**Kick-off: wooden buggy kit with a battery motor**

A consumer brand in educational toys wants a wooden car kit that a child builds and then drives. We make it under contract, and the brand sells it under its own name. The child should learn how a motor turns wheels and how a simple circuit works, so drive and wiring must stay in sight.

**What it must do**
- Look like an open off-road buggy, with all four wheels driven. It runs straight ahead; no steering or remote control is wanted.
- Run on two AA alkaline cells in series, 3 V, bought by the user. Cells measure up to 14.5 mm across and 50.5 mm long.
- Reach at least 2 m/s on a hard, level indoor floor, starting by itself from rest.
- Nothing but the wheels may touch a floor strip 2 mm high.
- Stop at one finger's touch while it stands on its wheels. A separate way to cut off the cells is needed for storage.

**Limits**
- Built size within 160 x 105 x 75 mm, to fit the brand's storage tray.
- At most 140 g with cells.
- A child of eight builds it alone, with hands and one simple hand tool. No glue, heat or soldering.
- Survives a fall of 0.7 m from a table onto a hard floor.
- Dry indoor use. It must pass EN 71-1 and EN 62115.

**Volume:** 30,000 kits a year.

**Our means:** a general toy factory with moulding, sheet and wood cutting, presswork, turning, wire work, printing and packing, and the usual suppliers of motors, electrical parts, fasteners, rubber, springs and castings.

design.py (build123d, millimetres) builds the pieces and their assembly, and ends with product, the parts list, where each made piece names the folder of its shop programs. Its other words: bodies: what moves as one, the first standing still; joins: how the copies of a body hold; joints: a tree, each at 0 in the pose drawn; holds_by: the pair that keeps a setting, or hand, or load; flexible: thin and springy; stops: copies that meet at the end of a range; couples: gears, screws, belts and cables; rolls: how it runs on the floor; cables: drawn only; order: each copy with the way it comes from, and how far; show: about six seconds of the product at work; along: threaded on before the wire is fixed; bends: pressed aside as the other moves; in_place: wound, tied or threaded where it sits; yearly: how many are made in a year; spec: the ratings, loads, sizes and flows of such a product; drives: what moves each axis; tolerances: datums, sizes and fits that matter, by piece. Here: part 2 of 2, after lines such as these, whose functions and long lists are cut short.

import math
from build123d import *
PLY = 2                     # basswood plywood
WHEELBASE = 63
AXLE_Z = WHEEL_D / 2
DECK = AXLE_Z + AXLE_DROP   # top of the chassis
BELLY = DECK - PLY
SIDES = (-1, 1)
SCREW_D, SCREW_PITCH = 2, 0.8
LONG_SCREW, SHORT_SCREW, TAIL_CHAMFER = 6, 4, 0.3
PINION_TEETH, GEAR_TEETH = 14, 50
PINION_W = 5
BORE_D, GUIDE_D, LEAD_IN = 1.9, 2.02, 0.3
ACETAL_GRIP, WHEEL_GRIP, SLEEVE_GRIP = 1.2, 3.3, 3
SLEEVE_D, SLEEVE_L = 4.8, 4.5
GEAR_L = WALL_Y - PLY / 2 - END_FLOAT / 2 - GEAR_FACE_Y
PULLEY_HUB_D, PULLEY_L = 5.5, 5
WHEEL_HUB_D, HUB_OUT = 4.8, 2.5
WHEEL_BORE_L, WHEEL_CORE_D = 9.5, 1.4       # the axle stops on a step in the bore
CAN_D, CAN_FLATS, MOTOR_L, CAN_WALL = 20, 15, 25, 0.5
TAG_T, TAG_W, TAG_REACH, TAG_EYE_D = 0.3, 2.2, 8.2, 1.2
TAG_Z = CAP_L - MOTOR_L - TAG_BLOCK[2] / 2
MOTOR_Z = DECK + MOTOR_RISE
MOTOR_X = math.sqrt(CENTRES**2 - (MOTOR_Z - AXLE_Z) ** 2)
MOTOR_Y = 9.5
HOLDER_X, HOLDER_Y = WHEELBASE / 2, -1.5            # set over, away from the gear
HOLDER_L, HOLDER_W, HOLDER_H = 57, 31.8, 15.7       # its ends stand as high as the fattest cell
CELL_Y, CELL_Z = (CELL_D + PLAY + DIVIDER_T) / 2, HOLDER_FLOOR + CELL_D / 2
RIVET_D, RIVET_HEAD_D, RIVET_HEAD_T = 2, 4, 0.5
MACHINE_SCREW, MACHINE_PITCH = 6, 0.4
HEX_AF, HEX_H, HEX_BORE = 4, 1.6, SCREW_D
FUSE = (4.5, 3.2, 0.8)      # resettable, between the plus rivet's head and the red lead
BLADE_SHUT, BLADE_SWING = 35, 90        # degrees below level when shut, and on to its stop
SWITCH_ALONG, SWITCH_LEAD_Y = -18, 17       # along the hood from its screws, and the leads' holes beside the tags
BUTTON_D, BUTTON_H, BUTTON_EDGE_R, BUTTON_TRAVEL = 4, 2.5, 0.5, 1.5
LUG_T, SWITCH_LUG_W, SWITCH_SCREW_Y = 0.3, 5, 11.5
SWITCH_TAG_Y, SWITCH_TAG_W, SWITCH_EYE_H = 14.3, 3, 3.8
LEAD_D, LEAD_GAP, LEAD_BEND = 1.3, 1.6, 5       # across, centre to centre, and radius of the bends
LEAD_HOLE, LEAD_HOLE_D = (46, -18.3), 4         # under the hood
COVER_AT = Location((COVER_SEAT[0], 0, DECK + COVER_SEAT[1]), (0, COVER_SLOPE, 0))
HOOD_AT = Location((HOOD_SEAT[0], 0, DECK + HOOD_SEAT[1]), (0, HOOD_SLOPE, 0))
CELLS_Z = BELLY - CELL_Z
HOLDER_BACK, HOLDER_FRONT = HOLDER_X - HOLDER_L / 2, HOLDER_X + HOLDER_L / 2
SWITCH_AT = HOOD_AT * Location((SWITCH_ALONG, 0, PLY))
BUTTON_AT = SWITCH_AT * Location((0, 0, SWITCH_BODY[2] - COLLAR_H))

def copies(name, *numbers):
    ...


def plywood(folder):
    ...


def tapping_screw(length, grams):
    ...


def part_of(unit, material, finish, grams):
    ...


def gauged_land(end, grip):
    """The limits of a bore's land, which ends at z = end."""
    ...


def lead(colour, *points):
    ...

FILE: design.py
def up_through_the_deck(z, shift):
    """A lead's way at height z round the holder's corner, under the lug, forward along its side, up through the hole and back."""
    x, y, corner_y, outer = HOLE_X + shift, HOLE_Y - LEAD_D / 2, HOLDER_Y - HOLDER_W / 2 + LEAD_GAP, LEAD_BEND + LEAD_GAP / 2 + shift
    return [((LEAD_X, corner_y, z), RIGHT), ((LEAD_X + LEAD_BEND, corner_y - LEAD_BEND, z), AHEAD),
            ((x - (BELLY - PLY - z), y, z), AHEAD), ((x, y, BELLY - PLY), UP), ((x, y, DECK - 1), UP), ((x - outer, y, DECK - 1 + outer), BACK)]


def up_through_the_hood(side):
    """A lead's way up through the hood to the outer face of the push switch's tag on this side."""
    tag = SWITCH_TAG_Y + LUG_T + LEAD_D / 2
    return [((SWITCH_AT * Location((0, side * y, z))).position, HOOD_AT.z_axis.direction - Vector(0, side * inward, 0))
            for y, z, inward in ((SWITCH_LEAD_Y, -PLY / 2, 0.2), (tag, SWITCH_EYE_H, 0.5))]


def with_its_wheel(axle, sleeve, pulley, wheel):
    """An axle with its right wheel pushed home, and the pulley and sleeve that lie against that wheel's hub."""
    return [{"put": [axle]}, *[{"put": [name], "from": RIGHT, "travel": 25} for name in (sleeve, pulley, wheel)]]


MOTOR = "DC motor 130, 3 V 0.4 W, 8000 rpm, 0.7 A stalled"
HOLDER = "battery holder 2 x AA, flat back, with leads, resettable fuse 0.75 A and a short knife switch with finger tab, 3 V 1 A"
SWITCH = "latching push switch with screw feet and wiring tags, 30 V 1 A"
MOTOR_RPM, MOTOR_RATED, MOTOR_STALL = 8000, 0.00059, 0.0018     # at 3 V; N m, at 3.1 mN m for each ampere over 0.1
RATIO, EFFICIENCY = GEAR_TEETH / PINION_TEETH, 0.9
AXLE_RATED, AXLE_STALL = (round(torque * RATIO * EFFICIENCY, 4) for torque in (MOTOR_RATED, MOTOR_STALL))
TAG_X, TAG_Y, TAG_TOP = TAG_REACH - TAG_W / 2, MOTOR_Y + TAG_Z, MOTOR_Z + CAN_FLATS / 2 + TAG_T
LEAD_X, (HOLE_X, HOLE_Y) = HOLDER_BACK - RIVET_HEAD_T - FUSE[2] - LEAD_D / 2, LEAD_HOLE
LEAD_Z = 11                 # the red lead under the right lug; the black one runs below it
UP, DOWN, LEFT, RIGHT, AHEAD, BACK = [0, 0, 1], [0, 0, -1], [0, 1, 0], [0, -1, 0], [1, 0, 0], [-1, 0, 0]

product = {
    "name": "Plywood four-wheel-drive buggy kit",
    "yearly": 30000,
    "pieces": {
        "Chassis": plywood("chassis"),
        "Rear wall": plywood("rear_wall"),
        "Front wall": plywood("front_wall"),
        "Rear cover": plywood("rear_cover"),
        "Hood": plywood("hood"),
        "Shaft bracket": plywood("shaft_bracket"),
        "Cap bracket": plywood("cap_bracket"),
        "Wheel": {"folder": "wheel", "material": "PP", "finish": "black plastic"},
        "Gear": {"folder": "gear", "material": "acetal (POM)", "finish": "#f58a1f plastic"},
        "Pinion": {"folder": "pinion", "material": "acetal (POM)", "finish": "white plastic"},
        "Pulley": {"folder": "pulley", "material": "acetal (POM)", "finish": "#e4dcdc plastic"},
        "Sleeve": {"folder": "sleeve", "material": "LDPE", "finish": "#f0701e plastic"},
        "Axle": {"folder": "axle", "material": "steel C45", "finish": "nickel steel"},       # cold-drawn wire
        "Band": {"bought": "rubber band 43 x 1.4 x 1", "material": "rubber NR", "finish": "#eebb44 rubber", "grams": 0.2},
        "Motor can": part_of(MOTOR, "steel", "zinc steel", 5.2),
        "Motor cap": part_of(MOTOR, "PA6", "#141c38 plastic", 0.9),
        "Motor terminal": part_of(MOTOR, "copper", "copper", 0.1),
        "Motor insulator": part_of(MOTOR, "PA6", "#d8d2cc plastic", 0.03),
        "Motor magnet": part_of(MOTOR, "ferrite", "blackened steel", 1.9),
        "Motor rotor": part_of(MOTOR, "steel", "steel", 4.8),
        "Motor coil": part_of(MOTOR, "copper", "copper", 0.7),
        "Holder": part_of(HOLDER, "PP", "black plastic", 6.5),
        "Holder terminal": part_of(HOLDER, "brass", "brass", 0.15),
        "Fuse": part_of(HOLDER, "LDPE", "#e8b820 plastic", 0.05),
        "Blade rivet": part_of(HOLDER, "brass", "brass", 0.15),
        "Jaw rivet": part_of(HOLDER, "brass", "brass", 0.15),
        "Switch jaw": {**part_of(HOLDER, "phosphor bronze", "phosphor bronze", 0.1), "flexible": True},
        "Blade washer": part_of(HOLDER, "spring steel", "nickel steel", 0.04),
        "Switch blade": part_of(HOLDER, "steel", "nickel steel", 0.3),
        "Holder spring": part_of(HOLDER, "spring steel", "nickel steel", 0.13),
        "Cell": {"bought": "CELL AA", "grams": 23},
        "Push switch": part_of(SWITCH, "PA6", "black plastic", 1.1),
        "Button": part_of(SWITCH, "PA6", "black plastic", 0.1),
        "Switch terminal": part_of(SWITCH, "brass", "tin", 0.15),
        "Long screw": tapping_screw(LONG_SCREW, 0.25),
        "Short screw": tapping_screw(SHORT_SCREW, 0.2),
        "Machine screw": {"bought": f"machine screw M2x{MACHINE_SCREW}, pan washer head", "material": "steel", "finish": "nickel steel", "grams": 0.25,
                          "threads": [{"male": True, "d": SCREW_D, "pitch": MACHINE_PITCH, "from": [0, 0, 0], "to": [0, 0, -MACHINE_SCREW]}]},
        "Nut washer": {"bought": "washer M2", "material": "steel", "finish": "nickel steel", "grams": 0.04},
        "Nut": {"bought": "nut M2", "material": "steel", "finish": "nickel steel", "grams": 0.15,
                "threads": [{"male": False, "d": SCREW_D, "pitch": MACHINE_PITCH, "from": [0, 0, 0], "to": [0, 0, HEX_H]}]},
    },
    "bodies": {
        "frame": ["Chassis-1"],
        "rotor": ["Motor rotor-1", *copies("Motor coil", 1, 2, 3), "Pinion-1"],
        "rear wheels": ["Axle-1", "Gear-1", "Pulley-1", *copies("Sleeve", 1, 2), *copies("Wheel", 1, 2)],
        "front wheels": ["Axle-2", "Pulley-2", *copies("Sleeve", 3, 4), *copies("Wheel", 3, 4)],
        "blade": ["Switch blade-1"],
        "button": ["Button-1"],
    },
    # The shafts have no knurl: each bore drives by the interference of its land, whose limits stand under tolerances.
    "joins": [
        ["Pinion-1", "Motor rotor-1", "press"],
        *[[name, "Axle-1", "press"] for name in ("Gear-1", "Pulley-1", *copies("Sleeve", 1, 2), *copies("Wheel", 1, 2))],
        *[[name, "Axle-2", "press"] for name in ("Pulley-2", *copies("Sleeve", 3, 4), *copies("Wheel", 3, 4))],
        *[[name, "Holder-1", "snap"] for name in copies("Cell", 1, 2)],
    ],
    "tolerances": {
        "Pinion": gauged_land(PINION_W - LEAD_IN, ACETAL_GRIP),
        "Gear": gauged_land(GEAR_L - LEAD_IN, ACETAL_GRIP),
        "Pulley": gauged_land(PULLEY_L - LEAD_IN, ACETAL_GRIP),
        "Sleeve": gauged_land(SLEEVE_L - LEAD_IN, SLEEVE_GRIP),
        "Wheel": gauged_land(WHEEL_BORE_L - HUB_OUT, WHEEL_GRIP),
    },
    "joints": [
        {"name": "rear axle", "type": "hinge", "on": "frame", "moves": "rear wheels", "at": [0, 0, AXLE_Z], "axis": LEFT},
        {"name": "front axle", "type": "hinge", "on": "frame", "moves": "front wheels", "at": [WHEELBASE, 0, AXLE_Z], "axis": LEFT},
        {"name": "motor", "type": "hinge", "on": "frame", "moves": "rotor", "at": [MOTOR_X, 0, MOTOR_Z], "axis": LEFT},
        {"name": "knife switch", "type": "hinge", "on": "frame", "moves": "blade", "at": [HOLDER_FRONT, HOLDER_Y + CELL_Y, CELLS_Z], "axis": AHEAD,
         "range": [0, BLADE_SWING], "holds_by": ["Blade washer-1", "Switch blade-1"]},
        {"name": "push", "type": "slide", "on": "frame", "moves": "button", "at": list(BUTTON_AT.position), "axis": [-n for n in HOOD_AT.z_axis.direction],
         "range": [0, BUTTON_TRAVEL], "holds_by": ["Push switch-1", "Button-1"]},
    ],
    "stops": [
        {"joint": "knife switch", "at": 0, "between": ["Switch blade-1", "Switch jaw-1"]},
        {"joint": "knife switch", "at": BLADE_SWING, "between": ["Switch blade-1", "Holder-1"]},
        *[{"joint": "push", "at": at, "between": ["Button-1", "Push switch-1"]} for at in (0, BUTTON_TRAVEL)],
    ],
    "bends": [["Switch jaw-1", "Switch blade-1"]],
    "couples": [
        {"follows": "motor", "drive": "rear axle", "ratio": -RATIO, "between": ["Pinion-1", "Gear-1"]},
        {"follows": "front axle", "drive": "rear axle", "between": ["Pulley-2", "Pulley-1"], "belt": "Band-1"},
    ],
    # Band, bearings and rolling ask about 1.3 mN m at the axle; the motor is rated for 1.9 there, and gives 5.8 from rest, or 5.3 through the fuse.
    "drives": [{"joint": "rear axle", "by": ["Motor can-1", "Motor rotor-1"], "rated": AXLE_RATED, "peak": AXLE_STALL, "speed": round(6 * MOTOR_RPM / RATIO)}],
    "rolls": {"along": AHEAD, "wheels": [["rear axle", "Wheel-1"], ["front axle", "Wheel-3"]], "driven_by": "rear axle"},
    # One rail: two AA cells in series through the knife switch, 3 V; the motor takes 0.1 A free, 0.29 A at its rating
    # and 0.7 A stalled, within the 1 A of holder and switch.
    # Plus goes by the fuse and the red lead to the motor's front tag; the black link returns from its rear tag to the
    # push switch, and the black lead from there. Either switch stops the car, and swapping the leads at the motor reverses it.
    # The fuse carries 0.75 A and trips at 1.5 A. The kit has no board, sensor or brake, and takes alkaline cells only.
    # The leads' bare ends are threaded through the tags of motor and switch and twisted; no screw carries current.
    "cables": [
        lead("red", ((LEAD_X, HOLDER_Y - CELL_Y, CELLS_Z), [0, -1, -0.3]), *up_through_the_deck(LEAD_Z, -LEAD_GAP / 2),
             ((26, -15, DECK + 13), [-1, 0.3, 0.6]), ((MOTOR_X + TAG_X, TAG_Y, TAG_TOP + LEAD_D / 2), BACK)),
        lead("black", ((LEAD_X + FUSE[2], HOLDER_Y + CELL_Y, CELLS_Z), [0, -1, -0.5]), ((LEAD_X, -7, LEAD_Z - LEAD_GAP), RIGHT),
             *up_through_the_deck(LEAD_Z - LEAD_GAP, LEAD_GAP / 2)[:-1], *up_through_the_hood(-1)),
        lead("black", ((MOTOR_X - TAG_X, TAG_Y, TAG_TOP + LEAD_D / 2), [0.3, 1, 0]), ((8, -4, TAG_TOP + 1.5), [1, 0.5, 0]),
             ((24, 3, DECK + 15.5), [1, 0.4, -0.2]), ((40, 12, DECK + 10), [1, 0.3, 0]), *up_through_the_hood(1)),
    ],
    "order": [
        {"put": ["Chassis-1"]},
        {"group": "motor", "steps": [
            {"put": ["Motor can-1", "Motor cap-1", "Motor rotor-1", "Motor insulator-1", *copies("Motor terminal", 1, 2),
                     *copies("Motor magnet", 1, 2), *copies("Motor coil", 1, 2, 3)]},
            {"put": ["Shaft bracket-1"], "from": LEFT, "travel": 12},
            {"put": ["Pinion-1"], "from": LEFT, "travel": 8},
            {"put": ["Cap bracket-1"], "from": RIGHT, "travel": 5}]},
        {"put": ["@motor"], "from": UP, "travel": 10},
        {"put": copies("Long screw", 13, 14), "from": DOWN, "travel": 8},
        {"put": ["Holder-1", *copies("Holder terminal", 1, 2), *copies("Holder spring", 1, 2),
                 "Fuse-1", "Blade rivet-1", "Jaw rivet-1", "Switch jaw-1", "Blade washer-1", "Switch blade-1"], "from": DOWN, "travel": 10},
        {"put": copies("Machine screw", 1, 2), "from": DOWN, "travel": 20},
        {"put": copies("Nut washer", 1, 2), "from": UP, "travel": 20},
        {"put": copies("Nut", 1, 2), "from": UP, "travel": 20},
        {"put": [*copies("Rear wall", 1, 2), *copies("Front wall", 1, 2)], "from": UP, "travel": 30},
        {"put": copies("Long screw", *range(1, 9)), "from": DOWN, "travel": 22},
        {"put": ["Hood-1"], "from": list(HOOD_AT.z_axis.direction), "travel": 15},
        {"put": copies("Long screw", 9, 10), "from": list(HOOD_AT.z_axis.direction), "travel": 10},
        {"put": ["Push switch-1", "Button-1", *copies("Switch terminal", 1, 2)], "from": list(HOOD_AT.z_axis.direction), "travel": 20},
        {"put": copies("Short screw", 1, 2), "from": list(HOOD_AT.z_axis.direction), "travel": 20},
        {"put": ["Rear cover-1"], "from": list(COVER_AT.z_axis.direction), "travel": 10},
        {"put": copies("Long screw", 11, 12), "from": list(COVER_AT.z_axis.direction), "travel": 10},
        {"group": "rear axle", "steps": with_its_wheel("Axle-1", "Sleeve-1", "Pulley-1", "Wheel-1")},
        {"group": "front axle", "steps": with_its_wheel("Axle-2", "Sleeve-3", "Pulley-2", "Wheel-3")},
        {"put": ["Gear-1"], "from": DOWN, "travel": 28},
        # Each axle is pushed in by its wheel until its sleeve meets the right lug. The rear one goes 22 through the gear,
        # whose hub bears on the left lug, with the kit's drilled block behind that lug: so the stops set both axle and gear.
        {"put": ["@rear axle"], "from": RIGHT, "travel": 75},
        {"put": ["@front axle"], "from": RIGHT, "travel": 75},
        {"put": copies("Sleeve", 2, 4), "from": LEFT, "travel": 25},
        {"put": copies("Wheel", 2, 4), "from": LEFT, "travel": 15},
        {"put": ["Band-1"], "in_place": "wound"},       # stretched over the wheels and the skirt onto both pulleys
        # each cell rolls in between its lips and the dividers
        *[{"put": [name], "path": [[0, -side * 1, -3], [0, -side * 0.8, -3], [0, 0, -15]]} for name, side in zip(copies("Cell", 1, 2), SIDES)],
    ],
    "show": [
        {"move": {"push": BUTTON_TRAVEL}, "seconds": 0.4},
        {"move": {"push": 0}, "seconds": 0.3},
        {"move": {"rear axle": 1080}, "seconds": 4.2, "steady": True},
        {"move": {"knife switch": BLADE_SWING}, "seconds": 0.8},
    ],
    "spec": {"grams": 123, "volts": 3, "size": [150, 90, 65],
             "loads": [{"joint": "rear axle", "newton_metres": AXLE_STALL}]},
}
